Subject: Bench micro-mill for our prototype labs

We make hearing implants, and our labs wait weeks for small milled prototypes. We need a bench-top three-axis micro-milling machine that cuts them with 0.5 mm end mills on 3 mm shanks. Our own instrument workshop will build five a year. It is a small milling and turning shop with two fitters. It can't grind or lap anything longer than 150 mm, and there is no money for moulds or casting patterns.

The cutter must cover at least 45 mm in each direction, down to the surface that the work is fixed to. We want 100 mm/s sideways, 50 mm/s up and down, and 60,000 rpm. Features 30 mm apart must land within 5 µm. Cutting forces are about 1 N. Blanks measure 24 x 15 x 8 mm; other fixtures are held by four M4 screws on a 40 mm square. Work and fixture weigh up to 2 kg, and with the hand that clamps them they press with 80 N anywhere on the table. The cutter must not drop when power fails.

The operator watches the cut on a screen, and sets a 4 mm sensor probe near the cutter by hand.

Each machine stands in one of our interlocked, extracted cabinets. The steel floor is 1200 mm deep and 800 mm wide and carries 120 kg; the clear height is 700 mm. The room is at 20 °C, and we cut dry, with fine chips.

Our control unit stands outside. It gives 200 V AC for the axes, 48 V DC at up to 8 A, low-voltage supplies and filtered air at 2 bar; allow 350 W in all while cutting. We unplug machines to move them, so no lead may fit a socket of another voltage. EN 60204-1 applies.

Parts should cost less than €25,000 a machine, without the control unit.

# The design

## What loads the machine

Cutting hardly does: 1 N at the tip. Three other cases set the sizes.

- **Clamping.** 80 N at the rear edge of the work plate, with Y fully back, acts 80 mm from the middle of the rollers: 6.4 N m.
- **A jam.** If the spindle nose meets a fixture, the Z drive pushes with its full peak force.
- **Heat.** Up to 106 mm of screw lies between thrust bearing and nut. Warmed by 5 K it grows 106 x 11.5e-6 x 5 = 6 µm, more than the whole tolerance.

## Where the three motions go

| Choice | Taken | Alternative, and why it loses |
|---|---|---|
| Frame | Arch over the table, spindle 108 mm in front of it | A column behind the Y motor: stage and motor reach 202 mm back, and an arm of that length and equal section bends (202/108)³ = 6.5 times as much |
| Axes | X and Y under the work, Z on the arch | X on the arch: another stage, 47 mm deep, puts the spindle 155 mm out |
| Frame material | Granite, bought lapped | Cast iron: needs a pattern, and grinding far beyond 150 mm |
| Drive | Servo and ball screw | Linear motors: dearer, and Z needs a separate brake |
| Spindle | Electric, motor built in | Air turbine: 2 bar is low for one |

The Y motor points back through the arch's opening, 304 mm wide. The Z motor stands in line with its screw. The top is then at 590 mm, under the 700 mm roof, so a belt to fold it down isn't needed.

## Stone within 120 kg

The base is 590 x 390 x 80 mm (54.7 kg) and the arch 500 x 357 x 80 mm (27.6 kg). A base 120 mm thick would add 27 kg and take the machine from about 100 kg to 127 kg. Three feet stand firm on an uneven floor.

Stone can't be tapped, so stainless inserts are bonded in. Their epoxy carries the screws' preload, which limits M10 to 15 N m and M6 to 3.5 N m. Four M10 screws from below hold the arch, at 15/(0.2 x 0.01) = 7.5 kN each.

## More force than the work needs

At 3000 rpm a lead of 2 mm gives 100 mm/s; a lead of 1 mm would give half. A 50 W, 0.16 N m servo then pushes with 2π x 0.9 x 0.16/0.002 = 450 N. Moving about 6 kg at 2 m/s² takes roughly 0.02 N m, most of it to spin up rotor, coupling and screw.

That surplus has a price: every stop must bear the peak. The drives are limited to 0.25 N m, or 700 N, which the paired thrust bearings take. The coupling is rated at 1 N m. Hall switches trip 0.1 to 1.2 mm past the travel, and polyurethane buffers meet the nut or its block at 1.5 mm.

In a jam, 700 N at the spindle acts 84 mm from the Z screw: 59 N m. Shared by two rails with blocks 35 mm apart, that is 840 N a block, against a rating of 2.84 kN. The fixture passes the same 700 N down to Y's rollers, up to 25 mm off their middle line, and the collet nut, which touches first, passes it up through the spindle's bearings; whether either is dented has to be worked out from their static ratings. If so, Z's torque limit must come down before release.

X and Z run on size-12 miniature profile rails. Y, next to the work, has crossed rollers, which don't recirculate and so run without that ripple.

## A spindle that hangs from a slit clamp

The bought spindle is 33 mm in diameter and 130 mm long, with an ER11 collet. It draws 48 x 5.3 = 254 W at rated torque, which leaves 96 W for the rest. Two screws pinch it in a bored clamp. It has no collar, so a gauge block under the nose sets its height.

At the bottom of its travel the tip just reaches the work plate. The collet nut is then 7.6 mm above the plate and the barrel 25 mm, so tall fixtures must stay clear of both.

## Holding 5 µm

Each body has a shoulder for its datum rail. The flank that locates the X or Z carriage on its guide blocks is milled in one setting with the dowel holes for whatever that carriage bears. This squares the axes to about 0.02 mm in 50 mm, or 12 µm in 30 mm. An error map in the controller, measured by laser, must take out the rest. Optical scales of 0.1 µm on all three axes make the screws' growth harmless. They don't see the aluminium clamp, 51 mm deep: the same 5 K adds 51 x 23.6e-6 x 5 = 6 µm, so the spindle must be run warm before each cut.

## Chips, leads and earth

Bellows cover the X and Y screws, and wipers sweep the Y grooves. Y's motor, encoder and earth leads roll on the base in half circles of 38 mm radius, 7.6 times the thickest lead. All leads end at a rail behind the base, where each kind of circuit has its own M12 coding or pole count. Granite insulates, so every motor bracket has its own earth lead, with a toothed washer on a thread masked from anodising.

A magnetic base on the steel floor carries two bought arms, 211 and 200 mm long, for the probe. A camera with a zoom lens looks in from the front, level with the top of the blank.

## Pieces for five machines a year

| Pieces | Material | Process |
|---|---|---|
| Base, arch | Granite | Bought sawn, cored and lapped |
| Stage bodies, plates, carriages, clamp, brackets, vice | Aluminium 6061-T6 | Milled, anodised |
| Inserts, bushes, feet, collars | Stainless 303 | Turned |
| Work plate | Stainless 420 | Milled, ground; 120 mm long, within the shop's limit |
| Nut shims | Stainless 430 | Laser-cut, ground to the measured gap |
| Limit flag, window covers | Aluminium 5052-H32 | Laser-cut |
| Buffers; their spacers | TPU; steel 11SMnPb30 | Sawn from tube; turned |
| Socket rail | Aluminium 6063-T6 | Sawn angle, drilled |
| Limit boards | FR4 | Etched, placed, varnished |
| Motors, spindle, screws, guides, scales, arms, camera | – | Bought |

Milling needs no tooling. It asks for open channels, rounded pocket corners, and datum faces that one setting can reach.

## Building and servicing

1. Bond the inserts with the base on trestles. Lower the arch on to its dowels and bolt it while it is still slung, then fit the feet.
2. Build Z on the arch, then X, then Y on the saddle. Measure each nut's gap and grind its shim.
3. Fix Y's right rail, lower the table with the rest of the guide, preload the left rail and screw it down.
4. Slide in the spindle from above, pinch it, and plug in.

Two screws free the spindle. The X and Y limit boards slide out at the end away from the motor, once the end plate there is off; the glue of its stop has to be broken for that. To reach their screws from above, Y's read head and its bracket come off for the X board, and the work plate for the Y board.

## Check against the brief

| Target | Verdict |
|---|---|
| 45 mm each way, down to the work surface | Met: 50 mm, the lowest part of it with the vice taken off |
| 100 and 50 mm/s; 60,000 rpm | Met by the ratings: 3000 and 1500 rpm x 2 mm, and 60,000 rpm |
| 5 µm over 30 mm | To be tested; missed without the error map, or if the clamp warms by 5 K during a cut |
| 3 mm shank, blank, M4 fixtures | Met: 3 mm collet, 10 mm vice slot for the 8 mm blank, M4 threads on a 40 mm square |
| 2 kg, and 80 N anywhere | To be tested: about 70 N on the end roller, with the load at a rear corner; with preload added, this must stay within the maker's rating per roller |
| No drop | Holding met: 0.29 N m of brake against 0.004 N m from 15 N of weight. The sag before it closes has to be worked out from its closing time, then tested |
| View; probe | Picture to be tested: the lens must focus at about 230 mm. Probe met on length: the cutter is 265 mm from the first ball, and the arms reach 411 mm |
| Cabinet, 800 x 1200 x 700 mm | Met: about 670 x 1010 x 590 mm with leads and camera |
| 120 kg | Met: about 100 kg, estimated |
| 350 W while cutting | Met at the spindle's rated torque: about 280 W plus light axis loads. A 0.5 mm mill takes only 1 N x 0.25 mm = 0.00025 N m of the rated 0.03 N m. At 8 A the spindle alone draws 48 x 8 = 384 W, but that is for running up before the cut, and the control unit gives 8 A |
| No lead fits another voltage | Met. Leads of the same kind can still be swapped between axes, so each plug and its socket must bear the same printed label, which isn't in the model yet |
| Dry chips | To be tested: Z has no bellows, and needs them if chips reach its screw |
| EN 60204-1 | To be tested, above all earth continuity across anodised joints |
| Five a year | Met: no piece needs a mould or pattern |
| €25,000 | Not costed: quotes for all parts have to be added up. Served by ball screws, bought stone and arms, and plain milling |

Weak spots still open:

- The X scale lies 65 mm below the work surface, and the Z scale 78 mm behind the spindle. A tilt of 10 µrad there costs 0.7 to 0.8 µm. The guides' real tilt must be measured and mapped.
- The Z buffer stops the cutter only 1.5 mm below the plate's surface, so the controller's lower Z limit is set to stop the tip at that surface, and is reset at each change of cutter. The controller must refuse to start until it is.

design.py (build123d, millimetres) builds the pieces and their assembly, and ends with product, the parts list, where each made piece names the folder of its shop programs. Its other words: bodies: what moves as one, the first standing still; joins: how the copies of a body hold; joints: a tree, each at 0 in the pose drawn; couples: gears, screws, belts and cables; cables: drawn only; order: each copy with the way it comes from, and how far; show: about six seconds of the product at work; beside: lies by the product; slings: cloth or cord fast to two bodies; carries: the load of its use; yearly: how many are made in a year; spec: the ratings, loads, sizes and flows of such a product; drives: what moves each axis; tools: tool points with their payload. Part 1 of 3:

FILE: design.py
"""Desktop micro-milling machine: granite base and arch, three ball-screw stages, motor spindle, holder arms and microscope."""

import math
from types import SimpleNamespace as Sizes

from build123d import *


# ---- Fasteners (ISO 261, 273, 4762, 10642, 2338)
PITCH = {2: 0.4, 3: 0.5, 4: 0.7, 5: 0.8, 6: 1, 10: 1.5}
FINE, RELIEF = 0.75, 1.5
CLEAR = {2: 2.4, 3: 3.4, 4: 4.5, 5: 5.5, 6: 6.6}
COUNTERBORE = {3: 6.2, 4: 7.6, 5: 9.5, 6: 11}
HEAD = {2: (3.8, 1.5), 3: (5.5, 2.5), 4: (7, 3), 5: (8.5, 4), 6: (10, 5), 10: (16, 8)}  # diameter, key
LEAD_IN = 0.5
DOWEL_D, DOWEL_L, DOWEL_SLIP, PRESS = 4, 12, 4.02, 0.02
# Every thread that has no lock of its own and is not a setting takes medium thread locker.

# ---- Granite frame
FOOT_D, FOOT_H, FOOT_STUD = 40, 5, 16
BASE_W, BASE_FRONT, BASE_REAR, BASE_H = 590, -260, 130, 80
BASE_TOP = FOOT_H + BASE_H
ARCH_W, ARCH_H, ARCH_T, SHOULDER_H, CROWN_W = 500, 357, 80, 268, 304
ARCH_TOP = BASE_TOP + ARCH_H
OPENING_W, OPENING_H, OPENING_R, STONE_EDGE = 304, 178, 15, 1.5
SMALL_INSERT = Sizes(thread=6, d=14, length=16)
LARGE_INSERT = Sizes(thread=10, d=22, length=25)
CLIP_INSERT = Sizes(thread=4, d=8, length=12)
BOND_GAP, KEY_GROOVE = 0.1, (2, 0.8)  # the epoxy keys into two grooves
INSERT_SINK = 0.3  # so that the screws clamp on the lapped stone
# The epoxy carries the preload: screws in inserts are tightened to 15 N m (M10), 3.5 N m (M6) and 0.5 N m (M4).
FEET = [(-200, 75), (200, 75), (0, -195)]  # three-point support
ARCH_BOLTS = [(x, ARCH_T / 2) for x in (-221, -181, 181, 221)]
BOLT_HOLE, BOLT_POCKET_D, BOLT_POCKET_H = 12, 26, 22
ARCH_PINS = [(x, 62) for x in (-201, 201)]  # pins and bushes are bonded on one jig
ARCH_PIN = Sizes(d=8, length=30, bonded=16)
PIN_BUSH = Sizes(d=14, length=16, bore=8.05, lead_in=1)
BASE_LIFT = [(x, BASE_FRONT, 37) for x in (-195, 195)]
ARCH_LIFT = [(x, 0, 267) for x in (-175, 175)]
SUB_W, SUB_L, SUB_T, SUB_Y, SUB_SCREW = 114, 172, 10, -110, (45, 68)
ADAPTER_W, ADAPTER_H, ADAPTER_T, ADAPTER_Z = 170, 108, 8, 353
ADAPTER_SCREWS = [(up, across) for up in (-45, 0, 45) for across in (-76, 76)]

# ---- Stages, each in its own frame: x toward the motor, z up from the body's underside
TRAVEL, OVERRUN, LEAD = 25, 1.5, 2  # travel each way from the middle, and on to the buffer
CHANNEL_W, FLOOR, IDLE_T = 30, 6, 10
Z_MIDDLE, SADDLE_T = 350, 12
X = Sizes(name="x", on="frame", half=68, width=104, seat=22, deck=35, axis=23, gauge=31, pose=0, drive_t=14, drive_w=104, idle_w=104,
          drive_screw=(31, 7), drive_pin=(42, 7), idle_screw=32, mount=(30, 45), mount_m=5, mount_l=25, mount_grip=16, side=1)
Y = Sizes(name="y", on="x", half=50, width=104, seat=27, deck=35, axis=23, gauge=36, pose=0, drive_t=24, drive_w=50, idle_w=104,
          drive_screw=(19.5, 8), drive_pin=(19.5, 18), idle_screw=32, mount=(31, 25), mount_m=5, mount_l=25, mount_grip=16, side=-1)
Z = Sizes(name="z", on="frame", half=68, width=88, seat=21, deck=34, axis=16, gauge=26, pose=12, drive_t=10, drive_w=88, idle_w=56,
          drive_screw=(37, 9), drive_pin=(27, 6), idle_screw=22, mount=(45, 38), mount_m=4, mount_l=20, mount_grip=13, side=0)
X.at = Pos(0, SUB_Y, BASE_TOP + SUB_T)
Y_SHIFT = 2
Y.at = X.at * Pos(0, Y_SHIFT, X.deck + SADDLE_T) * Rot(0, 0, 90)
Z.at = Location(Plane((0, -ADAPTER_T, Z_MIDDLE), x_dir=(0, 0, 1), z_dir=(0, -1, 0)))
PLATE_RISE, HUMP_W, DRIVE_GRIP, IDLE_GRIP = 11.5, 40, 5, 10.5  # end plates: top above the screw, Y's hump, metal under the screw heads
Y_PLATE_LIFT = 0.5  # Y's drive plate hangs on its dowels, clear of the saddle
TONGUE = Sizes(length=2, inner=9, h=8, play=0.1, lead_in=0.3)  # two on each idle plate, between the channel's walls
RAIL = Sizes(length=135, w=12, h=8, waist=10, pitch=25, holes=6, grip=3.5, shoulder=1.5, room=0.2)  # miniature profile rail, size 12
BLOCK = Sizes(length=34.7, steel=21.7, w=27, h=13, gap=3, holes=(7.5, 10), deep=3.5, apart=17.5, grip=3)
VEE = Sizes(length=100, at=-8, pair=18, gap=0.7, h=8, centre=4, relief=0.5, roller=3, pitch=25, holes=4, line=5.5, grip=4.9,
            cage=70, rollers=14, stop=3.5, room=1.6)  # crossed-roller guide, size 3; with that room the rollers pass the right rail's edge
WIPER = Sizes(t=2, reach=1.5, play=0.05)
Y_WALLS, PRELOAD_L, RIB_W, RIB_H = (32, 34.5), 6, 3, 3  # right and left wall
SCREW = Sizes(d=8, journal=6, shoulder=2, thread=(13, 21.5), tip_d=4, tip=31, idle=5, idle_sink=2.5)  # ball screw 8 x 2, ends
HOLD_SOCKET = Sizes(flats=3, depth=4)  # in the screw's idle end, for the key that holds it while the lock nut is tightened
NUT = Sizes(d=14, length=12, flange_d=27, flange_t=4, flats=18, circle=21)
NUT_BLOCK = Sizes(x=(-15, 11), w=24, below=9, above=11, bore=9.5, screws=[(x, y) for x in (-11.5, -4.5) for y in (-9, 9)], grip=3.5)
NUT_SHIM = Sizes(t=1, corner=1)  # ground to the gap measured with the carriage at the motor end: the nut runs within 0.01 of the screw's axis
FIXED_BEARING, IDLE_BEARING, RING_PASS = (6, 17, 6), (6, 13, 5), 13.5  # 706 and 686
IDLE_FLOAT, IDLE_RELIEF = 0.5, (11, 0.8)  # behind the idle bearing's outer ring; diameter and depth behind its inner ring
COLLAR_D, COLLAR_L, LOCK_NUT = 9, 3, (10, 6)
RING_NIP = 0.04  # the bracket's seat is bored so much shallower than the measured pair of outer rings
BUFFER_D, BUFFER_BORE, BUFFER_L = 15, 10, 5
SPACER = Sizes(bore=8.4, sink=2, spigot=1)  # the steel tube that carries it
BUFFER_TIP = TRAVEL + OVERRUN - NUT_BLOCK.x[0]
BRACKET = Sizes(w=42, length=56, corner=2, floor=12, window=(22, 22), window_at=30, window_r=3.5)
COVER = Sizes(w=34, length=41, t=1, at=25.5, screws=(14, 17.5), corner=2)
MOTOR = Sizes(w=38, flange=6, pilot=30, circle=45, case=48, brake=34, cap=24, shaft=8, shaft_l=25, magnet=16, lead=7)  # 38 mm servo flange
LEAD_COVER, BRAKE_LEAD_COVER = (24, 44, 22), (35, 75, 25)  # from, to, width
COUPLING_D, COUPLING_L, COUPLING_AT = 19, 21, 20
LIMIT_MAGNET = Sizes(d=4, h=1, reach=4.2)  # it trips a Hall switch from 3 to 4.1 away: past the travel, before the buffer
BOARD = Sizes(length=76, w=18, t=1.6, lift=3, hole=2.2, sensor=TRAVEL + LIMIT_MAGNET.reach, plug=21, port=7)  # limit board
BOARD_SCREWS = [(-34, -6), (34, -6)]  # a key passes beside the ball screw, and the board slides out at the idle end
BOARD_X = sum(NUT_BLOCK.x) / 2
BOARD_LEAD = BOARD.lift + BOARD.t + 1.4
LIMIT_PLUG = Sizes(w=7, h=2.9, back=3.9, mouth=8.2, end=10.2)  # JST SH, 5 ways
PLUG_NOTCH = Sizes(w=14, depth=3, drop=12)  # room for it and its lead in the Z body's side
SADDLE_L, SADDLE_W, SKIRT_T, SKIRT_H = 104, 116, 5, 8
SADDLE_BOSS = Sizes(rear=17, room=(58, 26), corner=6.5)
BELLOWS = Sizes(length=33, high=34.5, fold=3, folds=11, wall=0.3, frame=0.5)
X.bellows, Y.bellows = (88, 24), (HUMP_W, 26.7)  # width and lower edge; Y's lie under the table
BELLOWS_RIB = (2, 22)  # thickness and width, under the table
TABLE_L, TABLE_W, TABLE_T, SCALE_EDGE = 104, 96, 11, 45  # the right edge is set back, so that the work plate roofs the scale and the head's window
WORK_PLATE_L, WORK_PLATE_T, WORK_SCREW, GRID = 120, 4, (37, 25), 20
FIXTURE_RELIEF = 8  # in the table, under each fixture hole
STOP_PINS, STOP_PIN_D, STOP_PIN_L = [(-39, 8), (-39, -8)], 3, 10
VICE = Sizes(length=28, w=26, h=16, slot=(-3, 7), floor=7, screw=7, screw_z=11, foot=8, at=(0, -5))
WORK = (8, 24, 15)
READ_HEAD = Sizes(length=44, depth=27, h=15, holes=18, back=22, grip=10, gap=1)  # 44 mm optical read head
SLIM_HEAD = Sizes(length=36, depth=16, h=13, holes=13, back=11, grip=10, gap=1)  # 36 mm optical read head, on Y
SCALE_L, SCALE_W, SCALE_T = 70, 6, 0.2
X_HEAD, Y_HEAD, Z_HEAD, Y_SCALE, Z_SCALE = 8, -24, -16, -24, -22  # along each stage
X_BRACKET = Sizes(depth=33, bar=14, h=24, leg=22, screws=(-51, -41, 41, 51), screw_z=15, grip=28, corner=6)
Y_BRACKET = Sizes(depth=10, h=12, screw=6, screw_z=25, grip=5)
CARRIAGE_W, CARRIAGE_T = 80, 8
BACK_PLATE = Sizes(x=(-86, 59), t=7, drop=18, screws=(16, 35.5), grip=3.5, pin=3)  # it hangs by drop below the carriage's middle: the travel ends with the cutter on the work plate
SPARE_HOLES = {4: [(-35, y) for y in (-36, -27, 27, 36)], 3: [(x, y) for x in (-43, -23.5) for y in (-36, 36)], 2: [(55, 32)]}  # in the back plate, by thread
CLAMP = Sizes(w=41, foot_w=62, h=45, front=27, step=18, back=51, slit=1.5, pinch=21.5, pinch_z=(11, 34), pinch_grip=12, screws=(12.5, 18), grip=2.8, at=-7.5)
SCALE_BAR = Sizes(x=(-57, 55), t=8, screw=30, screw_z=8, grip=4)
SENSOR_COVER = Sizes(t=12, z=(1, 43), room=(86, 7, (10, 41)), groove=(11, 19), screw=30, screw_z=5.5, grip=6, board_z=31.5)
FLAG = Sizes(length=26, h=25, t=3, screw=8, edge=3.5)
Z_FACE, PLATE_POSE = Z.deck + CARRIAGE_T, Z.pose - BACK_PLATE.drop
FLAG_MAGNET = Z_FACE + BACK_PLATE.t / 2 - SENSOR_COVER.board_z
POCKET_R = 3.5

# ---- Motor spindle, up from the barrel's lower end. It is bought preloaded, balanced and run in; its inside is left undrawn
BARREL_D, BARREL_L, BARREL_Z, BARREL_PLAY = 33, 130, 254, 0.01  # a gauge block under the nose sets the height while the clamp is pinched
NOSE_CAP_H, REAR_CAP_H, SEAM = 3, 8, 0.3
EXHAUST = Sizes(circle=27, d=2, holes=6, depth=10)  # the cooling air is ducted round the bearings to these holes
SHAFT = Sizes(nose=-10.8, thread=13, collar=14, collar_z=-4.5, top=92, flats=12, flats_z=(-4, -0.5), taper=(11, 7.8, 11.4), hole=7.5, hole_top=16)  # ER11 mini: DIN 6499 taper, M13 x 0.75
TAPER_END = SHAFT.nose + SHAFT.taper[2] * (SHAFT.taper[0] - SHAFT.hole) / (SHAFT.taper[0] - SHAFT.taper[1])
ROTOR_D, ROTOR_Z = 16, (45, 73)
PORT_R, PORT_ANGLE, PORT_THREADS, PORT_DEPTH = 9, -40, (12, 5), 7.5  # motor plug, air
COLLET = Sizes(d=11.5, length=18, face=7.5, groove=9.5)
COLLET_FACE = SHAFT.nose + SHAFT.taper[2] - COLLET.length
COLLET_NUT = Sizes(d=15.9, tip=COLLET_FACE, top=COLLET_FACE + 12, flats=14)
TOOL_D, TOOL_TIP, TOOL_L = 3, -25, 38

# ---- Holder arms, bought complete; a pose is heading, lean from upright and roll
MAGNET, MAGNET_AT = (53, 40, 46), (92, -287)
# Each ball swivels all round, tilts 23 degrees every way and folds square in its notch, and each elbow turns all round.
STEEL_ARM = Sizes(name="Steel", hub_d=28, hub_h=24, round=1, skirt=0.6, flat=13, root=9, links=(120, 91), socket=17, pose=(-14, 17, -98), bend=8,
                  elbow=[-156, 14], tilts=([-37, 24], [-19, 15]), leans=([-12, 18], [-34, 8]), swivels=([-180, 180], [-180, 180]))
RED_ARM = Sizes(name="Red", hub_d=23, hub_h=18, round=5, skirt=0, flat=10, root=11, links=(100, 100), socket=14.5, pose=(188, 86, 146), bend=-78,
                elbow=[-188, 156], tilts=([-4, 4], [-24, 10]), leans=([-101, 5], [-13, 36]), swivels=([-180, 10], [-180, 180]))
POST_POSES = [(171, 4, 98), (102, 38, 178)]
RED_TUBE = Sizes(d=13.5, belly=(22, 40), end=12)
BOLT_D, BOLT_HEAD, DISC = 6, (14, 2), (20, 1.5)
WEDGE = (10, 4)  # the bolt's head inside the blind hub
ARM_THREAD = Sizes(d=8, length=5, depth=6)  # hubs, links, necks and sockets screw together
BALL_D, STUD_D, STUD_NECK, JAM_NUT_H, STUD_IN = 10, 5, 7, 2.7, 6
STUD_FOOT = STUD_NECK + JAM_NUT_H
SOCKET = Sizes(back=15.5, mouth=8.2, front=3.3, notch=6)
NECK_L, NECK_D = 16, 11
POST = Sizes(w=11, length=36, corner=1.5, side=14, eye=30, slit=1.2)
KNOB = Sizes(d=38, hub=14, neck=8.5, h=20.5, lobes=7, thread=12)
PROBE_D, PROBE_L, THUMB_L = 4, 22, 6

# ---- Microscope and wiring
SCOPE = Pos(43, -709, 213) * Rot(0, 0, 4)
CAMERA, CAMERA_PLUGS = (54, 100, 45), [(-20, 11), (4, -6)]
LENS = [(30, 112), (36, 228), (40, 240), (34, 295), (36, 330), (30, 368)]  # diameter, and how far it runs from the camera's back
ZOOM_RING, RING_LIGHT, BRANCH = (48, 240, 248), (53, 350, 368), (18, 312, 63, 28)
LENS_SEAM, ZOOM_WINDOW, CAMERA_BEZEL, CAMERA_SCREWS = 119, (12, (230, 237)), 93, [(-14, 75), (14, 75)]
TRIPOD_AT, SPIDER_Z, LEG_SPREAD = 88, 100, 105
TILT_GRIP = Sizes(d=15, x=28, z=165, start=-21, end=28, ribs=7, pitch=4)
PAN_BAR = Sizes(d=12, root=(-12, -12, 182), tip=(-33, -105, 135))
COLUMN, BUBBLE = (24, 25), (11, (-16, -22))  # diameter and lower end; diameter and place
SOCKET_RAIL = Sizes(length=470, leg=40, t=5, at=(50, BASE_REAR, 65), line=24, pitch=20, screw=150, screw_z=-24)
WAYS = ["ring light", "camera", "video", "probe", "main earth", "z earth", "x earth", "x limit", "y encoder", "y motor", "y earth", "y head", "y limit",
        "x encoder", "x motor", "x head", "air", "spindle", "z limit", "z brake", "z head", "z motor", "z encoder"]  # sockets and earth screws, from the left
# Each kind of circuit has an M12 mating face of its own (IEC 61076-2), so that no lead fits another voltage: coding, poles, rating, ways
CODINGS = {"Motor socket": ("S", 4, "630 V 12 A", ["x motor", "y motor", "z motor"]),
           "Spindle socket": ("L", 5, "63 V 16 A", ["spindle"]),
           "Brake socket": ("T", 4, "63 V 12 A", ["z brake"]),
           "Limit socket": ("B", 5, "60 V 4 A", ["x limit", "y limit", "z limit"]),
           "Microscope socket": ("D", 4, "60 V 4 A", ["camera", "ring light"]),
           "Panel socket": ("A", 12, "30 V 1.5 A", ["x encoder", "y encoder", "z encoder"]),
           "Scale socket": ("A", 17, "30 V 1.5 A", ["x head", "y head", "z head"]),
           "Probe socket": ("A", 8, "30 V 2 A", ["probe"]),
           "Video socket": ("X", 8, "50 V 0.5 A", ["video"])}
MOTOR_PLUG, ENCODER_PLUG = (32, 20, 15), (32, 22, 12)  # in-line pairs of two families, which don't mate
PANEL_SOCKET_H, BOW_R = 12, 18
POWER_D, SIGNAL_D, BRAKE_D, THIN_D, AIR_D, EARTH_D = 5, 4.4, 3.2, 2.2, 4, 3.6  # those that move are drag-chain grade
LUG = Sizes(d=8, t=0.8, reach=8, barrel=5, h=9)
TOOTHED = Sizes(d=8, bore=4, t=0.5, teeth=8, notch=1)  # its lock washer, captive on the screw and drawn pressed flat
EARTH_AT = 46  # up the motor bracket, opposite its window
CLIP = Sizes(w=12, floor=1, wall=3)
P_CLIP = Sizes(w=10, t=1.2, hole=4.4, reach=8, single=5, twin=7)  # rubber tape makes the thinner leads tight in them
MOTOR_LEAD, ENCODER_LEAD = 34, MOTOR.case + 15  # the outlets, from the motor's flange
LEAD_BAR = Sizes(start=4, foot=32, end=136, offset=11, w=12, h=15, corner=6, screws=(11, 25), drop=13, grip=14)  # along Y's motor bracket
LOOP_LEADS = {"y earth": EARTH_AT - LUG.reach, "y motor": BRACKET.length + MOTOR_LEAD, "y encoder": BRACKET.length + ENCODER_LEAD}
LOOP_CENTRE, LOOP_CLIP_X = -58, -15  # these three roll in half circles from the bar down to the base
SIDE_CLIP, TWIN_CLIP_AT = (40, 17), (80, 60)  # Y's head and limit leads: on its body's right side, and on the base

CUT = Mode.SUBTRACT
UP, DOWN, EAST, WEST, NORTH, SOUTH = (0, 0, 1), (0, 0, -1), (1, 0, 0), (-1, 0, 0), (0, 1, 0), (0, -1, 0)
STANDING = (Align.CENTER, Align.CENTER, Align.MIN)
HANGING = (Align.CENTER, Align.CENTER, Align.MAX)


# ======== Features, each added to the part that is being built

def facing(way, points):
    """Places at the points, with z along way."""
    return [Location(Plane(point, z_dir=way)) for point in points]


def corners(x, y):
    return [(i * x, j * y) for i in (-1, 1) for j in (-1, 1)]


def row(pitch, count):
    return [pitch * (k - (count - 1) / 2) for k in range(count)]


def on_circle(d, angles=(45, 135, 225, 315)):
    return [(d / 2 * math.cos(math.radians(a)), d / 2 * math.sin(math.radians(a))) for a in angles]


def level(points, z):
    return [(x, y, z) for x, y in points]


def slab(x, y, z, mode=Mode.ADD):
    """A box; each size is a pair (from, to) or a width about zero."""
    spans = [sorted(s) if isinstance(s, tuple) else (-s / 2, s / 2) for s in (x, y, z)]
    with Locations(tuple(low for low, _ in spans)):
        Box(*(high - low for low, high in spans), align=Align.MIN, mode=mode)


def rod(d, z0, z1, mode=Mode.ADD):
    with Locations((0, 0, z0)):
        Cylinder(d / 2, z1 - z0, align=STANDING, mode=mode)


def drill(way, points, d, depth, lead_in=0):
    """Holes into the face that looks along way."""
    with Locations(*facing(way, points)):
        Cylinder(d / 2, depth, align=HANGING, mode=CUT)
        if lead_in:
            Cone(d / 2, d / 2 + lead_in, lead_in, align=HANGING, mode=CUT)


def tap(way, points, m, reach):
    """Blind threads for screws that enter by reach."""
    drill(way, points, m, reach + 4 * PITCH[m])


def counterbore(way, points, m, thickness, grip):
    """Holes for socket screws, with grip of metal under the heads."""
    drill(way, points, CLEAR[m], thickness)
    drill(way, points, COUNTERBORE[m], thickness - grip)


def countersink(points, m, thickness):
    drill(UP, points, CLEAR[m], thickness, lead_in=(2.24 * m - CLEAR[m]) / 2)


def pocket(plane, length, width, radius, depth):
    with BuildSketch(plane) as outline:
        RectangleRounded(length, width, radius)
    extrude(outline.sketch, amount=-depth, mode=CUT)


def hexagon(flats, z0, z1, mode=Mode.ADD):
    with BuildSketch(Plane.XY.offset(z0)) as outline:
        RegularPolygon(flats / 2, 6, major_radius=False)
    extrude(outline.sketch, amount=z1 - z0, mode=mode)


def turned(*profile, mode=Mode.ADD):
    """Revolves the outline (diameter, z), closed along the axis."""
    points = [(0, profile[0][1]), *((d / 2, z) for d, z in profile if d), (0, profile[-1][1])]
    with BuildSketch(Plane.XZ) as section:
        Polygon(*points, align=None)
    revolve(section.sketch, Axis.Z, mode=mode)


def spigot(d, tip, shoulder, pitch=FINE):
    """Outline of a threaded end from its tip to its shoulder, with chamfer and relief."""
    way, root = math.copysign(1, shoulder - tip), d - 1.6 * pitch
    return [(root, tip), (d, tip + way * 0.8 * pitch), (d, shoulder - way * RELIEF), (root, shoulder - way * RELIEF), (root, shoulder)]


def flats(across, z):
    for side in (-1, 1):
        slab(2 * across, (side * across / 2, side * across), z, CUT)


def make_ring(outside, bore, height):
    with BuildPart() as ring:
        rod(outside, 0, height)
        rod(bore, 0, height, CUT)
    return ring.part


# ======== Standard parts

def make_cap_screw(m, length):
    head, key = HEAD[m]
    with BuildPart() as screw:
        turned((0.8 * m, -length), (m, 0.1 * m - length), (m, 0), (head, 0), (head, 0.9 * m), (head - 0.2 * m, m))
        hexagon(key, 0.45 * m, m, CUT)
    return screw.part


def make_countersunk_screw(m, length):
    with BuildPart() as screw:
        turned((m, -length), (m, -0.62 * m), (2.24 * m, 0))
        hexagon(2 * m / 3, -0.44 * m, 0, CUT)
    return screw.part


def make_set_screw(m, length):
    with BuildPart() as screw:
        turned((0.8 * m, -length), (m, 0.1 * m - length), (m, 0))
        hexagon(m / 2, -m / 2, 0, CUT)
    return screw.part


def make_dowel(d, length):
    with BuildPart() as dowel:
        rod(d, 0, length)
        chamfer(dowel.edges().filter_by(GeomType.CIRCLE), 0.3)
    return dowel.part


def make_hexagon_nut(m, across, height):
    with BuildPart() as nut:
        hexagon(across, 0, height)
        rod(m, 0, height, CUT)
    return nut.part


def make_inner_ring(bore, outside, width, shielded=False):
    """With the balls, unless shields hide them."""
    with BuildPart() as ring:
        rod(bore + 0.32 * (outside - bore), 0, width)
        rod(bore, 0, width, CUT)
        if not shielded:
            with Locations((0, 0, width / 2)), PolarLocations((bore + outside) / 4, 9, start_angle=20):
                Sphere(0.13 * (outside - bore), rotation=(0, 0, 90))
    return ring.part


def make_outer_ring(bore, outside, width, shielded=False):
    with BuildPart() as ring:
        rod(outside, 0, width)
        rod(bore + (0.35 if shielded else 0.68) * (outside - bore), 0, width, CUT)
        if not shielded:
            with Locations((0, 0, width / 2)):
                Torus((bore + outside) / 4, 0.13 * (outside - bore) + 0.02, mode=CUT)
    return ring.part


# ======== Granite frame

SUB_INSERTS = [(x, SUB_Y + y, BASE_H) for x, y in corners(*SUB_SCREW)]
RAIL_INSERTS = [(SOCKET_RAIL.at[0] + x, BASE_REAR, SOCKET_RAIL.at[2] + SOCKET_RAIL.screw_z - FOOT_H) for x in row(2 * SOCKET_RAIL.screw, 2)]
ADAPTER_INSERTS = [(across, 0, ADAPTER_Z + up - BASE_TOP) for up, across in ADAPTER_SCREWS]
LOOP_CLIPS = [(LOOP_CLIP_X, Y.at.position.Y + Y.half + Y.drive_t + along + P_CLIP.single / 2 + P_CLIP.reach) for along in LOOP_LEADS.values()]
BASE_INSERTS = [(SMALL_INSERT, UP, SUB_INSERTS), (SMALL_INSERT, NORTH, RAIL_INSERTS), (LARGE_INSERT, DOWN, level(FEET, 0)), (LARGE_INSERT, SOUTH, BASE_LIFT),
                (CLIP_INSERT, UP, level([*LOOP_CLIPS, TWIN_CLIP_AT], BASE_H))]
ARCH_INSERTS = [(SMALL_INSERT, SOUTH, ADAPTER_INSERTS + ARCH_LIFT), (LARGE_INSERT, DOWN, level(ARCH_BOLTS, 0))]


def make_granite_base():
    with BuildPart() as base:
        slab(BASE_W, (BASE_FRONT, BASE_REAR), (0, BASE_H))
        chamfer(base.edges(), STONE_EDGE)
        drill(DOWN, level(ARCH_BOLTS, 0), BOLT_HOLE, BASE_H)
        drill(DOWN, level(ARCH_BOLTS, 0), BOLT_POCKET_D, BOLT_POCKET_H)
        drill(UP, level(ARCH_PINS, BASE_H), ARCH_PIN.d + 2 * BOND_GAP, ARCH_PIN.bonded)
        for insert, way, points in BASE_INSERTS:
            drill(way, points, insert.d + 2 * BOND_GAP, insert.length + INSERT_SINK)
    return base.part


def make_granite_arch():
    with BuildPart() as arch:
        with BuildSketch(Plane.XZ) as outline:
            right = [(OPENING_W / 2, OPENING_H), (OPENING_W / 2, 0), (ARCH_W / 2, 0), (ARCH_W / 2, SHOULDER_H), (CROWN_W / 2, ARCH_H)]
            Polygon(*right, *((-x, z) for x, z in reversed(right)), align=None)
            fillet(outline.vertices().group_by(Axis.Y)[1], OPENING_R)
        extrude(amount=ARCH_T, dir=NORTH)
        chamfer([e for face in arch.faces().filter_by(Axis.Y) for e in face.edges() if e.center().Z > 1], STONE_EDGE)
        drill(DOWN, level(ARCH_PINS, 0), PIN_BUSH.d + 2 * BOND_GAP, PIN_BUSH.length + INSERT_SINK)
        for insert, way, points in ARCH_INSERTS:
            drill(way, points, insert.d + 2 * BOND_GAP, insert.length + INSERT_SINK)
    return arch.part


def bonded_plug(size):
    """The outside of what is bonded into the stone, down from z = 0."""
    width, depth = KEY_GROOVE
    turned((size.d - 2 * LEAD_IN, -size.length), (size.d, LEAD_IN - size.length), (size.d, -LEAD_IN), (size.d - 2 * LEAD_IN, 0))
    for z in (-0.25 * size.length, -0.6 * size.length):
        rod(size.d, z - width, z, CUT)
        rod(size.d - 2 * depth, z - width, z)


def make_insert(size):
    with BuildPart() as insert:
        bonded_plug(size)
        drill(UP, [(0, 0, 0)], size.thread, size.length)
    return insert.part


def make_pin_bush():
    with BuildPart() as bush:
        bonded_plug(PIN_BUSH)
        drill(UP, [(0, 0, 0)], PIN_BUSH.bore, PIN_BUSH.length, PIN_BUSH.lead_in)
    return bush.part


def make_foot():
    with BuildPart() as foot:
        turned((FOOT_D - 2 * LEAD_IN, 0), (FOOT_D, LEAD_IN), (FOOT_D, FOOT_H), *spigot(LARGE_INSERT.thread, FOOT_H + FOOT_STUD, FOOT_H, PITCH[10])[::-1])
    return foot.part


def stage_seat(stage, thickness, shift=0):
    """Threads and dowel holes for a stage's body."""
    drill(UP, [(x + shift, y, thickness) for x, y in corners(*stage.mount)], stage.mount_m, thickness)
    drill(UP, [(shift, y, thickness) for y in row(2 * stage.mount[1], 2)], DOWEL_D - PRESS, thickness)


def make_sub_plate():
    with BuildPart() as plate:
        slab(SUB_W, SUB_L, (0, SUB_T))
        counterbore(UP, level(corners(*SUB_SCREW), SUB_T), 6, SUB_T, 3.5)
        stage_seat(X, SUB_T)
    return plate.part


def make_adapter_plate():
    with BuildPart() as plate:
        slab(ADAPTER_H, ADAPTER_W, (0, ADAPTER_T))
        counterbore(UP, level(ADAPTER_SCREWS, ADAPTER_T), 6, ADAPTER_T, 3.5)
        stage_seat(Z, ADAPTER_T, Z_MIDDLE - ADAPTER_Z)
    return plate.part


# ======== Stage bodies and end plates

def rail_screws(stage):
    return [(x, y) for y in row(2 * stage.gauge, 2) for x in row(RAIL.pitch, RAIL.holes)]


def block_screws(stage):
    return [(x + u, y + v) for x, y in corners(BLOCK.apart, stage.gauge) for u, v in corners(*BLOCK.holes)]


VEE_HOLES = [VEE.at + x for x in row(VEE.pitch, VEE.holes)]


def vee_screws(outer, sides=(-1, 1)):
    return [(x, side * (Y.gauge + (VEE.line if outer else -VEE.line))) for side in sides for x in VEE_HOLES]


def drive_screws(stage, x):
    return [(x, y, stage.drive_screw[1]) for y in row(2 * stage.drive_screw[0], 2)]


def drive_pins(stage, x):
    return [(x, y, stage.drive_pin[1]) for y in row(2 * stage.drive_pin[0], 2)]


def idle_screws(stage, x, z):
    return [(x, y, z) for y in row(2 * stage.idle_screw, 2)]


def lead_port(stage):
    return [(BOARD_X + stage.side * BOARD.plug, stage.side * stage.width / 2, FLOOR + BOARD_LEAD)]


def stage_body(stage, top, seat_w):
    """What the three bodies share: guide seat, channel for the nut, step for the idle plate, and fixing holes."""
    length = (-stage.half - IDLE_T, stage.half)
    slab(length, stage.width, (0, top))
    slab(length, seat_w, (stage.seat, top), CUT)
    slab(length, CHANNEL_W, (FLOOR, top), CUT)
    slab((length[0], -stage.half), stage.width, (FLOOR, top), CUT)
    counterbore(UP, level(corners(*stage.mount), top), stage.mount_m, top, stage.mount_grip)
    drill(DOWN, [(0, y, 0) for y in row(2 * stage.mount[1], 2)], DOWEL_SLIP, DOWEL_L / 2 + 2)
    tap(EAST, drive_screws(stage, stage.half), 4, 7)
    drill(EAST, drive_pins(stage, stage.half), DOWEL_SLIP, DOWEL_L / 2 + 2, 0.3)
    drill(UP, idle_screws(stage, -stage.half - IDLE_T / 2, FLOOR), 4, FLOOR)
    if stage.side:  # the limit board lies in the channel, and its lead leaves through the wall
        drill(UP, [(BOARD_X + x, stage.side * y, FLOOR) for x, y in BOARD_SCREWS], 2, FLOOR)
        drill((0, stage.side, 0), lead_port(stage), BOARD.port, stage.width / 2)


def railed_body(stage):
    """The rail at -y is the datum and lies against its shoulder; the other has room to be set parallel to it."""
    edge = stage.gauge + RAIL.w / 2
    stage_body(stage, stage.seat + RAIL.shoulder, (-edge, edge + RAIL.room))
    tap(UP, level(rail_screws(stage), stage.seat), 3, 6.5)


def make_x_body():
    with BuildPart() as body:
        railed_body(X)
        tap(SOUTH, [(x, -X.width / 2, X_BRACKET.screw_z) for x in X_BRACKET.screws], 4, 7)
    return body.part


def make_y_body():
    seat_w = 2 * Y.gauge + VEE.pair
    with BuildPart() as body:
        stage_body(Y, Y_WALLS[1], (-seat_w / 2, seat_w / 2 + VEE.room))  # the left rail has room to be preloaded
        slab(2 * Y.half, (-Y.width / 2, 0), Y_WALLS, CUT)
        slab(2 * Y.half, 2 * (Y.gauge + VEE.gap + VEE.relief), (Y.seat - VEE.relief, Y.seat), CUT)  # clear of the table's rails and their wipers
        tap(UP, level(vee_screws(True), Y.seat), 3, 6)
        drill(NORTH, [(x, Y.width / 2, Y.seat + VEE.centre) for x in VEE_HOLES], 3, (Y.width - seat_w) / 2)
        tap(SOUTH, [(Y_HEAD + x, -Y.width / 2, Y_BRACKET.screw_z) for x in row(2 * Y_BRACKET.screw, 2)], 3, 5)
        tap(SOUTH, [(SIDE_CLIP[0], -Y.width / 2, SIDE_CLIP[1])], 4, 8)
    return body.part


def make_z_body():
    with BuildPart() as body:
        railed_body(Z)
        tap(SOUTH, [(x, -Z.width / 2, SCALE_BAR.screw_z) for x in row(2 * SCALE_BAR.screw, 2)], 3, 6)
        tap(NORTH, [(x, Z.width / 2, SENSOR_COVER.screw_z) for x in row(2 * SENSOR_COVER.screw, 2)], 3, 6)
        edge = Plane((-BOARD.plug, Z.width / 2, Z.seat + RAIL.shoulder), x_dir=EAST, z_dir=NORTH)
        pocket(edge, PLUG_NOTCH.w, 2 * PLUG_NOTCH.drop, POCKET_R, PLUG_NOTCH.depth)
    return body.part


def end_plate(stage, x, width, bottom):
    """Y's plates are cut down beside the screw, where the table's rails run over them."""
    top = stage.axis + PLATE_RISE
    slab(x, width, (bottom, stage.seat - VEE.relief if stage is Y else top))
    slab(x, HUMP_W, (bottom, top))


BRACKET_SCREWS = on_circle(24)


def make_drive_plate(stage):
    t = stage.drive_t
    with BuildPart() as plate:
        end_plate(stage, (0, t), stage.drive_w, Y_PLATE_LIFT if stage is Y else 0)
        drill(EAST, [(t, 0, stage.axis)], RING_PASS, t)
        drill(EAST, [(t, 0, stage.axis)], FIXED_BEARING[1], SCREW.shoulder, 0.3)
        drill(WEST, [(0, 0, stage.axis)], BUFFER_D + BOND_GAP, SPACER.sink)
        drill(EAST, [(t, y, stage.axis + z) for y, z in BRACKET_SCREWS], 3, 10)
        counterbore(EAST, drive_screws(stage, t), 4, t, DRIVE_GRIP)
        drill(EAST, drive_pins(stage, t), DOWEL_D - PRESS, t)
    return plate.part


def make_idle_plate(stage):
    """The body's step sets its height and its tongues guide it in the channel; within their play the ball screw is set parallel to the datum shoulder by dial gauge."""
    top, floor = stage.axis + PLATE_RISE, SCREW.idle_sink + IDLE_BEARING[2] + IDLE_FLOAT
    with BuildPart() as plate:
        end_plate(stage, (-IDLE_T, 0), stage.idle_w, FLOOR)
        for side in (-1, 1):
            slab((0, TONGUE.length), (side * TONGUE.inner, side * (CHANNEL_W - TONGUE.play) / 2), (FLOOR, FLOOR + TONGUE.h))
        chamfer(plate.edges().group_by(Axis.X)[-1], TONGUE.lead_in)
        drill(EAST, [(0, 0, stage.axis)], BUFFER_D + BOND_GAP, SPACER.sink)
        drill(EAST, [(-SPACER.sink, 0, stage.axis)], IDLE_BEARING[1], floor - SPACER.sink, 0.3)
        drill(EAST, [(-floor, 0, stage.axis)], *IDLE_RELIEF)
        counterbore(UP, idle_screws(stage, -IDLE_T / 2, top), 4, top - FLOOR, IDLE_GRIP)
    return plate.part


# ======== Guides

def rail_section(length, play, mode):
    w, waist, h = RAIL.w / 2 + play, RAIL.waist / 2 + play, RAIL.h
    right = [(w, 0), (w, 0.45 * h), (waist, 0.58 * h), (waist, 0.68 * h), (w, 0.8 * h), (w, h + play)]
    with BuildSketch(Plane.YZ) as section:
        Polygon(*right, *((-y, z) for y, z in reversed(right)), align=None)
    extrude(section.sketch, amount=length / 2, both=True, mode=mode)


def make_profile_rail():
    with BuildPart() as rail:
        rail_section(RAIL.length, 0, Mode.ADD)
        counterbore(UP, [(x, 0, RAIL.h) for x in row(RAIL.pitch, RAIL.holes)], 3, RAIL.h, RAIL.grip)
    return rail.part


def make_guide_block():
    with BuildPart() as block:
        slab(BLOCK.steel, BLOCK.w, (BLOCK.gap, BLOCK.h))
        chamfer(block.edges().filter_by(Axis.X).group_by(Axis.Z)[-1], LEAD_IN)
        slab(BLOCK.length, BLOCK.w - 1, (BLOCK.gap, BLOCK.h - 0.5))  # return caps and end seals
        rail_section(BLOCK.length, 0.05, CUT)
        drill(UP, level(corners(*BLOCK.holes), BLOCK.h), 3, BLOCK.deep)
    return block.part


def make_vee_rail():
    """About the rollers' line; the groove looks toward -y."""
    top = VEE.h - VEE.centre
    with BuildPart() as rail:
        slab(VEE.length, (VEE.gap, VEE.pair / 2), (-VEE.centre, top))
        Box(VEE.length, VEE.roller, VEE.roller, rotation=(45, 0, 0), mode=CUT)
        holes = [(x, VEE.line, top) for x in row(VEE.pitch, VEE.holes)]
        drill(UP, holes, CLEAR[3], VEE.h)
        drill(UP, holes, HEAD[3][0] + 0.3, VEE.h - VEE.grip)
        for way in (EAST, WEST):  # end screws keep the cage in
            drill(way, [(way[0] * VEE.length / 2, VEE.stop, 0)], 2, 4.5)
    return rail.part


def make_rail_wiper():
    """The end piece of a table rail; its lip sweeps the other rail's groove ahead of the rollers."""
    lip = VEE.roller - 2 * WIPER.play
    with BuildPart() as wiper:
        Box(WIPER.t, lip, lip, rotation=(45, 0, 0))
        slab(WIPER.t, (WIPER.reach, VEE.roller), VEE.h, CUT)
        slab(WIPER.t, (-VEE.pair / 2, VEE.gap - WIPER.play), VEE.h)
        drill(EAST, [(WIPER.t / 2, -VEE.stop, 0)], CLEAR[2], WIPER.t)
    return wiper.part


def make_roller_cage():
    """Rollers crossed in turn; the anti-creep pinion is left undrawn"""
    with BuildPart() as cage:
        slab(VEE.cage, 0.5, 2 * VEE.roller)
        for k, x in enumerate(row(VEE.cage / VEE.rollers, VEE.rollers)):
            with Locations((x, 0, 0)):
                Cylinder(VEE.roller / 2 - 0.01, VEE.roller - 0.2, rotation=(45 if k % 2 else -45, 0, 0))
    return cage.part


# ======== Drive train; round parts lie along z, which points toward the motor

NUT_HOLES = on_circle(NUT.circle, (30, 150, 210, 330))


def screw_length(stage):
    return 2 * stage.half + stage.drive_t - SCREW.shoulder + SCREW.idle_sink


def make_ball_screw(stage):
    length = screw_length(stage)
    with BuildPart() as screw:
        rod(SCREW.d, -length, 0)
        rod(SCREW.journal, -length - SCREW.idle, SCREW.thread[1])
        rod(SCREW.tip_d, 0, SCREW.tip)
        ends = screw.edges().filter_by(GeomType.CIRCLE).sort_by(Axis.Z)
        chamfer([ends[0], ends[-1]], 0.3)
        hexagon(HOLD_SOCKET.flats, -length - SCREW.idle, HOLD_SOCKET.depth - length - SCREW.idle, CUT)
    return screw.part


def make_ball_nut():
    with BuildPart() as nut:
        rod(NUT.flange_d, 0, NUT.flange_t)
        flats(NUT.flats, (0, NUT.flange_t))
        turned((NUT.d - 2 * LEAD_IN, -NUT.length), (NUT.d, LEAD_IN - NUT.length), (NUT.d, 0))
        rod(SCREW.d + 0.1, -NUT.length, NUT.flange_t, CUT)
        drill(UP, level(NUT_HOLES, NUT.flange_t), CLEAR[3], NUT.flange_t)
    return nut.part


def make_nut_block():
    """On X and Y its underside carries the limit magnet."""
    back, face = NUT_BLOCK.x
    with BuildPart() as block:
        slab(NUT_BLOCK.x, NUT_BLOCK.w, (-NUT_BLOCK.below, NUT_BLOCK.above))
        drill(EAST, [(face, 0, 0)], NUT_BLOCK.bore, face - back)
        drill(EAST, [(face, 0, 0)], NUT.d, NUT.length + 0.5, 0.3)
        tap(EAST, [(face, y, z) for y, z in NUT_HOLES], 3, 6)
        tap(UP, level(NUT_BLOCK.screws, NUT_BLOCK.above), 3, 6.5)
        drill(DOWN, [(BOARD_X, 0, -NUT_BLOCK.below)], LIMIT_MAGNET.d + BOND_GAP, LIMIT_MAGNET.h)
    return block.part


def make_nut_shim():
    back, face = NUT_BLOCK.x
    with BuildPart() as shim:
        with BuildSketch(), Locations(((back + face) / 2, 0)):
            RectangleRounded(face - back, NUT_BLOCK.w, NUT_SHIM.corner)
        extrude(amount=NUT_SHIM.t)
        drill(UP, level(NUT_BLOCK.screws, NUT_SHIM.t), CLEAR[3], NUT_SHIM.t)
    return shim.part


def make_bearing_collar():
    return make_ring(COLLAR_D, SCREW.journal + 0.02, COLLAR_L)


def make_buffer():
    return make_ring(BUFFER_D, BUFFER_BORE, BUFFER_L)


def spacer_length(stage):
    return stage.half + SPACER.sink - BUFFER_TIP - BUFFER_L


def make_buffer_spacer(stage):
    length = spacer_length(stage)
    with BuildPart() as spacer:
        turned((BUFFER_D - 0.6, 0), (BUFFER_D, 0.3), (BUFFER_D, length), (BUFFER_BORE - BOND_GAP, length), (BUFFER_BORE - BOND_GAP, length + SPACER.spigot))
        rod(SPACER.bore, 0, length + SPACER.spigot, CUT)
    return spacer.part


COVER_SCREWS = [(x, BRACKET.w / 2, COVER.at + z) for x, z in corners(*COVER.screws)]


def make_motor_bracket():
    with BuildPart() as bracket:
        slab(BRACKET.w, BRACKET.w, (0, BRACKET.length))
        chamfer(bracket.edges().filter_by(Axis.Z), BRACKET.corner)
        drill(UP, [(0, 0, BRACKET.length)], MOTOR.pilot, BRACKET.length - BRACKET.floor, LEAD_IN)
        drill(DOWN, [(0, 0, 0)], RING_PASS, BRACKET.floor)
        drill(DOWN, [(0, 0, 0)], FIXED_BEARING[1], 2 * FIXED_BEARING[2] - SCREW.shoulder - RING_NIP, 0.3)
        drill(DOWN, level(BRACKET_SCREWS, 0), CLEAR[3], BRACKET.floor)
        tap(UP, level(on_circle(MOTOR.circle), BRACKET.length), 3, 6)
        pocket(Plane((0, BRACKET.w / 2, BRACKET.window_at), x_dir=EAST, z_dir=NORTH), *BRACKET.window, BRACKET.window_r, BRACKET.w / 2)
        tap(NORTH, COVER_SCREWS, 2, 4)
        drill(SOUTH, [(0, -BRACKET.w / 2, EARTH_AT)], 4, BRACKET.w / 2)
        tap(SOUTH, [(-LEAD_BAR.drop, -BRACKET.w / 2, z) for z in LEAD_BAR.screws], 3, 6)
    return bracket.part


def make_window_cover():
    with BuildPart() as cover:
        with BuildSketch():
            RectangleRounded(COVER.w, COVER.length, COVER.corner)
        extrude(amount=COVER.t)
        drill(UP, level(corners(*COVER.screws), COVER.t), CLEAR[2], COVER.t)
    return cover.part


COUPLING_SCREWS = [(6.3, 2, z) for z in (3, COUPLING_L - 3)]


def make_coupling():
    middle = COUPLING_L / 2
    with BuildPart() as coupling:
        rod(COUPLING_D, 0, COUPLING_L)
        for z in row(1.6, 4):  # flexure cuts
            rod(COUPLING_D, middle + z - 0.25, middle + z + 0.25, CUT)
        rod(COUPLING_D - 5, 0, COUPLING_L)
        rod(SCREW.tip_d, 0, middle, CUT)
        rod(MOTOR.shaft, middle, COUPLING_L, CUT)
        for x, y, z in COUPLING_SCREWS:  # slit hubs
            slab((0, COUPLING_D), 0.8, (z - 5, z + 5), CUT)
            drill(NORTH, [(x, y + COUPLING_D, z)], 4.2, COUPLING_D)
            drill(NORTH, [(x, y, z)], CLEAR[2], y)
            drill(NORTH, [(x, y, z)], 2, COUPLING_D)
    return coupling.part


def motor_section(z0, z1):
    """The square body, its corners fluted for the flange screws."""
    with BuildSketch(Plane.XY.offset(z0)) as outline:
        Rectangle(MOTOR.w, MOTOR.w)
        with Locations(*corners(MOTOR.w / 2, MOTOR.w / 2)):
            RectangleRounded(13, 13, 3.3, mode=CUT)
    extrude(outline.sketch, amount=z1 - z0)


def make_servo_case():
    with BuildPart() as case:
        slab(MOTOR.w, MOTOR.w, (0, MOTOR.flange))
        chamfer(case.edges().filter_by(Axis.Z), 1.5)
        motor_section(MOTOR.flange, MOTOR.case)
        rod(MOTOR.pilot - 0.02, -3, 0)
        drill(UP, level(on_circle(MOTOR.circle), MOTOR.flange), CLEAR[3], MOTOR.flange)
        rod(MOTOR.shaft + 0.06, -3, MOTOR.case, CUT)
        rod(MOTOR.magnet + 1, 9.9, MOTOR.case - 7.9, CUT)
    return case.part


def make_servo_rotor(brake):
    tail = MOTOR.case + brake * MOTOR.brake + 8
    with BuildPart() as rotor:
        rod(MOTOR.shaft, -MOTOR.shaft_l, tail)
        chamfer(rotor.edges().sort_by(Axis.Z)[0], LEAD_IN)
        rod(MOTOR.magnet, 10, MOTOR.case - 8)
        rod(24, tail, tail + 1)  # encoder disc
        if brake:
            rod(28, MOTOR.case + 5, MOTOR.case + 8)
    return rotor.part


def make_servo_brake():
    with BuildPart() as brake:
        motor_section(0, MOTOR.brake)
        chamfer(brake.faces().sort_by(Axis.Z)[0].edges(), 0.4)
        rod(MOTOR.shaft + 1, 0, MOTOR.brake, CUT)
        rod(29, 4.8, 8.2, CUT)
    return brake.part


def make_encoder_cap():
    with BuildPart() as cap:
        motor_section(0, MOTOR.cap)
        chamfer(cap.faces().sort_by(Axis.Z)[-1].edges(), 1)
        slab(22, (0, MOTOR.w / 2 + MOTOR.lead), (8, MOTOR.cap - 2))  # cable outlet
        for x in row(15, 2):  # its two screws
            drill(NORTH, [(x, MOTOR.w / 2 + MOTOR.lead, MOTOR.cap - 6)], 3.5, 0.8)
        rod(28, 0, MOTOR.cap - 8, CUT)
    return cap.part


def make_lead_cover(start, end, width):
    """The hood over the motor's leads, tapering toward the encoder."""
    with BuildPart() as cover:
        with BuildSketch(Plane.XZ.offset(-MOTOR.w / 2)):
            right = [(width / 2, start), (width / 2, (start + end) / 2), (9, end)]
            Polygon(*right, *((-x, z) for x, z in reversed(right)), align=None)
        extrude(amount=MOTOR.lead, dir=NORTH)
        chamfer(cover.faces().sort_by(Axis.Y)[-1].edges(), 1)
    return cover.part


# ======== Carriages

def nut_block_holes(top, seat=0):
    counterbore(UP, level(NUT_BLOCK.screws, top), 3, top - seat, NUT_BLOCK.grip)


def make_saddle():
    """The datum rail's blocks bear on the front flank of the boss, which is cut with Y's dowel holes; the bellows end on the boss too."""
    with BuildPart() as saddle:
        slab(SADDLE_L, SADDLE_W, (-SKIRT_H, SADDLE_T))
        slab(SADDLE_L, SADDLE_W - 2 * SKIRT_T, (-SKIRT_H, 0), CUT)
        slab(2 * (X.half - BELLOWS.length), (BLOCK.w / 2 - X.gauge, SADDLE_BOSS.rear), (-RIB_H, 0))
        pocket(Plane.XY, *SADDLE_BOSS.room, SADDLE_BOSS.corner, RIB_H)
        counterbore(UP, level(block_screws(X), SADDLE_T), 3, SADDLE_T, BLOCK.grip)
        nut_block_holes(SADDLE_T)
        drill(UP, [(x, y + Y_SHIFT, SADDLE_T) for y, x in corners(*Y.mount)], Y.mount_m, SADDLE_T)
        drill(UP, [(x, Y_SHIFT, SADDLE_T) for x in row(2 * Y.mount[1], 2)], DOWEL_D - PRESS, SADDLE_T)
    return saddle.part


def make_bellows(stage):
    length, (width, low) = BELLOWS.length, stage.bellows

    def hoop(x, inset, wall):
        with BuildSketch(Plane.YZ.offset(x)) as section:
            with Locations((0, low)):
                for step, mode in ((inset, Mode.ADD), (inset + wall, CUT)):
                    Rectangle(width - 2 * step, BELLOWS.high - low - step, align=(Align.CENTER, Align.MIN), mode=mode)
        return section.sketch.face()

    pitch = (length - 2 * BELLOWS.frame) / (2 * BELLOWS.folds)
    with BuildPart() as bellows:
        loft([hoop(BELLOWS.frame + k * pitch, k % 2 * BELLOWS.fold, BELLOWS.wall) for k in range(2 * BELLOWS.folds + 1)], ruled=True)
        for x in (0, length - BELLOWS.frame):
            extrude(hoop(x, 0, BELLOWS.fold + BELLOWS.wall), amount=BELLOWS.frame, dir=EAST)
    return bellows.part


VICE_FEET = [(sum(VICE.slot) / 2, y) for y in row(2 * VICE.foot, 2)]
FIXTURE_HOLES = [(x, y) for x in row(2 * GRID, 2) for y in row(GRID, 3)]
WORK_SCREWS = [(VEE.at + x, y) for x, y in corners(*WORK_SCREW)]


def make_table():
    length, shoulder, rib = (VEE.at - TABLE_L / 2, VEE.at + TABLE_L / 2), Y.gauge - VEE.pair / 2, Y.half - BELLOWS.length
    with BuildPart() as table:
        slab(length, (-SCALE_EDGE, TABLE_W / 2), (0, TABLE_T))
        for side in (-1, 1):
            slab(length, (side * shoulder, side * (shoulder - RIB_W)), (-RIB_H, 0))  # the inner rails bear on these shoulders
            slab(length, (side * Y.gauge, side * TABLE_W / 2), (0, VEE.relief), CUT)  # clear of the body's rails
            slab((side * rib, side * (rib - BELLOWS_RIB[0])), BELLOWS_RIB[1], (-RIB_H, 0))
        drill(UP, level(vee_screws(False), TABLE_T), 3, TABLE_T)
        drill(UP, level(vee_screws(True, [1]), TABLE_T), COUNTERBORE[3], TABLE_T)  # the preloaded rail is screwed down through these
        tap(UP, level(WORK_SCREWS, TABLE_T), 3, 6)
        drill(UP, level(FIXTURE_HOLES, TABLE_T), CLEAR[4], FIXTURE_RELIEF)
        nut_block_holes(TABLE_T)
    return table.part


def make_work_plate():
    with BuildPart() as plate:
        slab(WORK_PLATE_L, TABLE_W, (0, WORK_PLATE_T))
        countersink(level(WORK_SCREWS, WORK_PLATE_T), 3, WORK_PLATE_T)
        drill(UP, level(FIXTURE_HOLES, WORK_PLATE_T), 4, WORK_PLATE_T)
        drill(UP, [(x + VICE.at[0], y + VICE.at[1], WORK_PLATE_T) for x, y in VICE_FEET], 3, WORK_PLATE_T)
        drill(UP, level(STOP_PINS, WORK_PLATE_T), STOP_PIN_D - PRESS, WORK_PLATE_T)
    return plate.part


def make_vice():
    with BuildPart() as vice:
        slab(VICE.w, VICE.length, (0, VICE.h))
        slab(VICE.slot, VICE.length, (VICE.floor, VICE.h), CUT)
        countersink(level(VICE_FEET, VICE.floor), 3, VICE.floor)
        drill(WEST, [(-VICE.w / 2, y, VICE.screw_z) for y in row(2 * VICE.screw, 2)], 3, VICE.w / 2)
    return vice.part


def make_workpiece():
    with BuildPart() as work:
        slab((-WORK[0], 0), WORK[1], (0, WORK[2]))
    return work.part


BACK_PINS = [(0, y) for y in row(2 * BACK_PLATE.screws[1], 2)]
CARRIAGE_PINS = [(x - BACK_PLATE.drop, y) for x, y in BACK_PINS]
CLAMP_SCREWS = [(CLAMP.at + x, y) for x, y in corners(*CLAMP.screws)]
CLAMP_DOWELS = [(CLAMP.at, y) for y in row(2 * CLAMP.screws[1], 2)]


def make_z_carriage():
    """Its rib reaches down to the nut block, and the datum rail's blocks bear on the rib's flank"""
    boss = Z.axis + NUT_BLOCK.above + NUT_SHIM.t - Z.deck
    with BuildPart() as carriage:
        slab(CARRIAGE_W, CARRIAGE_W, (0, CARRIAGE_T))
        slab(2 * BLOCK.apart + BLOCK.steel, (BLOCK.w / 2 - Z.gauge, NUT_BLOCK.w / 2), (boss, 0))
        counterbore(UP, level(block_screws(Z), CARRIAGE_T), 3, CARRIAGE_T, BLOCK.grip)
        counterbore(UP, level(NUT_BLOCK.screws, CARRIAGE_T), 3, CARRIAGE_T - boss, NUT_BLOCK.grip - boss)
        drill(UP, [(x - BACK_PLATE.drop, y, CARRIAGE_T) for x, y in corners(*BACK_PLATE.screws)], 3, CARRIAGE_T)
        drill(UP, level(CARRIAGE_PINS, CARRIAGE_T), BACK_PLATE.pin - PRESS, CARRIAGE_T)
    return carriage.part

def make_back_plate():
    t = BACK_PLATE.t
    with BuildPart() as plate:
        slab(BACK_PLATE.x, CARRIAGE_W, (0, t))
        counterbore(UP, level(corners(*BACK_PLATE.screws), t), 3, t, BACK_PLATE.grip)
        drill(UP, level(BACK_PINS, t), BACK_PLATE.pin + 0.02, t)
        for m, holes in SPARE_HOLES.items():
            drill(UP, level(holes, t), m, t)
        counterbore(DOWN, level(CLAMP_SCREWS, 0), 4, t, CLAMP.grip)
        drill(UP, level(CLAMP_DOWELS, t), DOWEL_D - PRESS, t)
        tap(SOUTH, [(Z_HEAD - PLATE_POSE + x, -CARRIAGE_W / 2, t / 2) for x in row(2 * READ_HEAD.holes, 2)], 3, 6)
        tap(NORTH, [(BACK_PLATE.drop + x, CARRIAGE_W / 2, t / 2) for x in row(2 * FLAG.screw, 2)], 2, 5)
    return plate.part


def make_spindle_clamp():
    """About the spindle's axis; the pinch screws enter from the left"""
    pinch = [(-CLAMP.w / 2, -CLAMP.pinch, z) for z in CLAMP.pinch_z]
    with BuildPart() as clamp:
        slab(CLAMP.w, (-CLAMP.front, CLAMP.step), (0, CLAMP.h))
        slab(CLAMP.foot_w, (CLAMP.step, CLAMP.back), (0, CLAMP.h))
        drill(UP, [(0, 0, CLAMP.h)], BARREL_D, CLAMP.h, LEAD_IN)
        drill(WEST, pinch, 4, CLAMP.w - 4)
        counterbore(WEST, pinch, 4, CLAMP.w / 2, CLAMP.pinch_grip)
        slab(CLAMP.slit, (-CLAMP.front, 0), (0, CLAMP.h), CUT)
        tap(NORTH, [(x, CLAMP.back, CLAMP.h / 2 + z) for z, x in corners(*CLAMP.screws)], 4, 9.2)
        drill(NORTH, [(x, CLAMP.back, CLAMP.h / 2) for _, x in CLAMP_DOWELS], DOWEL_SLIP, DOWEL_L / 2 + 2)
    return clamp.part


# ======== Scales and limit sensors

def make_read_head(size):
    """The window looks along +y, and the cable leaves along +x."""
    with BuildPart() as head:
        slab(size.length, (-size.depth, 0), (0, size.h))
        chamfer(head.edges().filter_by(Axis.X), 0.8)
        slab(size.length - 6, (-size.depth, 0.3 - size.depth), (2.5, size.h - 2.5), CUT)
        counterbore(UP, [(x, -size.back, size.h) for x in row(2 * size.holes, 2)], 3, size.h, size.grip)
    return head.part


def make_scale_tape():
    with BuildPart() as tape:
        slab(SCALE_L, (-SCALE_T, 0), SCALE_W)
    return tape.part


def make_x_head_bracket():
    """Its legs reach under the saddle's skirt to the body's side, at y = 0."""
    size = X_BRACKET
    head_y = (X.width - SADDLE_W) / 2 - READ_HEAD.gap - READ_HEAD.back
    with BuildPart() as bracket:
        slab(SUB_W, (-size.depth, 0), (0, size.h))
        pocket(Plane.XY.offset(size.h), SUB_W - 2 * size.leg, 2 * (size.depth - size.bar), size.corner, size.h)
        counterbore(SOUTH, [(x, -size.depth, size.screw_z) for x in size.screws], 4, size.depth, size.grip)
        tap(UP, [(X_HEAD + x, head_y, size.h) for x in row(2 * READ_HEAD.holes, 2)], 3, 6)
    return bracket.part


def make_y_head_bracket():
    size = Y_BRACKET
    head_y = Y.width / 2 - SCALE_EDGE - SLIM_HEAD.gap - SLIM_HEAD.back
    with BuildPart() as bracket:
        slab(SLIM_HEAD.length, (-size.depth, 0), (-size.h, 0))
        counterbore(SOUTH, [(x, -size.depth, size.screw_z - Y_WALLS[0]) for x in row(2 * size.screw, 2)], 3, size.depth, size.grip)
        drill(UP, [(x, head_y, 0) for x in row(2 * SLIM_HEAD.holes, 2)], 3, size.h)
    return bracket.part


def make_scale_bar():
    size = SCALE_BAR
    with BuildPart() as bar:
        slab(size.x, (-size.t, 0), (0, Z.seat + RAIL.shoulder))
        counterbore(SOUTH, [(x, -size.t, size.screw_z) for x in row(2 * size.screw, 2)], 3, size.t, size.grip)
    return bar.part


def make_sensor_cover():
    size = SENSOR_COVER
    length, depth, (low, high) = size.room
    with BuildPart() as cover:
        slab(2 * Z.half, (0, size.t), size.z)
        pocket(Plane((0, 0, (low + high) / 2), x_dir=EAST, z_dir=SOUTH), length, high - low, POCKET_R, depth)
        slab((0, Z.half), (0, depth), size.groove, CUT)
        counterbore(NORTH, [(x, size.t, size.screw_z) for x in row(2 * size.screw, 2)], 3, size.t, size.grip)
        drill(SOUTH, [(x, depth, size.board_z - y) for x, y in BOARD_SCREWS], 2, size.t - depth)
    return cover.part


def make_limit_flag():
    with BuildPart() as flag:
        slab(FLAG.length, (-FLAG.edge, FLAG.h - FLAG.edge), (0, FLAG.t))
        fillet(flag.edges().filter_by(Axis.Z), 1)
        drill(UP, [(x, 0, FLAG.t) for x in row(2 * FLAG.screw, 2)], CLEAR[2], FLAG.t)
        drill(UP, [(0, FLAG_MAGNET, FLAG.t)], LIMIT_MAGNET.d + 3 * BOND_GAP, FLAG.t)
    return flag.part


def make_limit_magnet():
    with BuildPart() as magnet:
        rod(LIMIT_MAGNET.d, 0, LIMIT_MAGNET.h)
    return magnet.part


def make_limit_board():
    with BuildPart() as board:
        slab(BOARD.length, BOARD.w, (0, BOARD.t))
        drill(UP, level(BOARD_SCREWS, BOARD.t), BOARD.hole, BOARD.t)
    return board.part


def make_limit_plug():
    """The board's header with the lead's plug in it."""
    size = LIMIT_PLUG
    with BuildPart() as plug:
        slab(size.w, (size.back, size.mouth), (0, size.h))
        slab(size.w - 1, (size.mouth, size.end), (0.1, size.h))
    return plug.part


# ======== Spindle

PORTS = on_circle(2 * PORT_R, (PORT_ANGLE, PORT_ANGLE + 180))


def make_spindle_housing():
    d = BARREL_D - BARREL_PLAY
    with BuildPart() as housing:
        turned((d - 2, 0), (d, 1), (d, BARREL_L - LEAD_IN), (d - 2 * LEAD_IN, BARREL_L))
        for z in (NOSE_CAP_H, BARREL_L - REAR_CAP_H):  # seams of the dust cover and the rear cap
            rod(d, z - SEAM, z, CUT)
            rod(d - 2 * SEAM, z - SEAM, z)
        rod(SHAFT.collar + 0.06, 0, SHAFT.top + 1, CUT)
        rod(ROTOR_D + 1, ROTOR_Z[0] - 0.03, ROTOR_Z[1] + 0.03, CUT)
        drill(DOWN, level(on_circle(EXHAUST.circle, range(0, 360, 360 // EXHAUST.holes)), 0), EXHAUST.d, EXHAUST.depth)
        for port, m in zip(PORTS, PORT_THREADS):
            drill(UP, [(*port, BARREL_L)], m, PORT_DEPTH)
    return housing.part


def make_spindle_shaft():
    with BuildPart() as shaft:
        turned(*spigot(SHAFT.thread, SHAFT.nose, SHAFT.collar_z), (SHAFT.collar, SHAFT.collar_z), (SHAFT.collar, SHAFT.top))
        rod(ROTOR_D, *ROTOR_Z)
        turned((SHAFT.taper[0], SHAFT.nose), (SHAFT.hole, TAPER_END), (SHAFT.hole, SHAFT.hole_top), mode=CUT)
        flats(SHAFT.flats, SHAFT.flats_z)
    return shaft.part


def make_collet():
    """ER11, with the groove that the nut's latch pulls on."""
    mouth, throat, depth = SHAFT.taper
    z = COLLET_FACE
    with BuildPart() as collet:
        turned((COLLET.face, z), (COLLET.d, z + 2.5), (COLLET.d, z + 3), (COLLET.groove, z + 3), (COLLET.groove, z + 5), (mouth, z + 5),
               (mouth, SHAFT.nose), (throat, SHAFT.nose + depth))
        rod(TOOL_D - 0.04, z, z + COLLET.length, CUT)  # as the taper closes it
        slab(0.3, 2 * mouth, (z, z + COLLET.length - 3), CUT)
        slab(2 * mouth, 0.3, (z, z + COLLET.length - 3), CUT)
    return collet.part
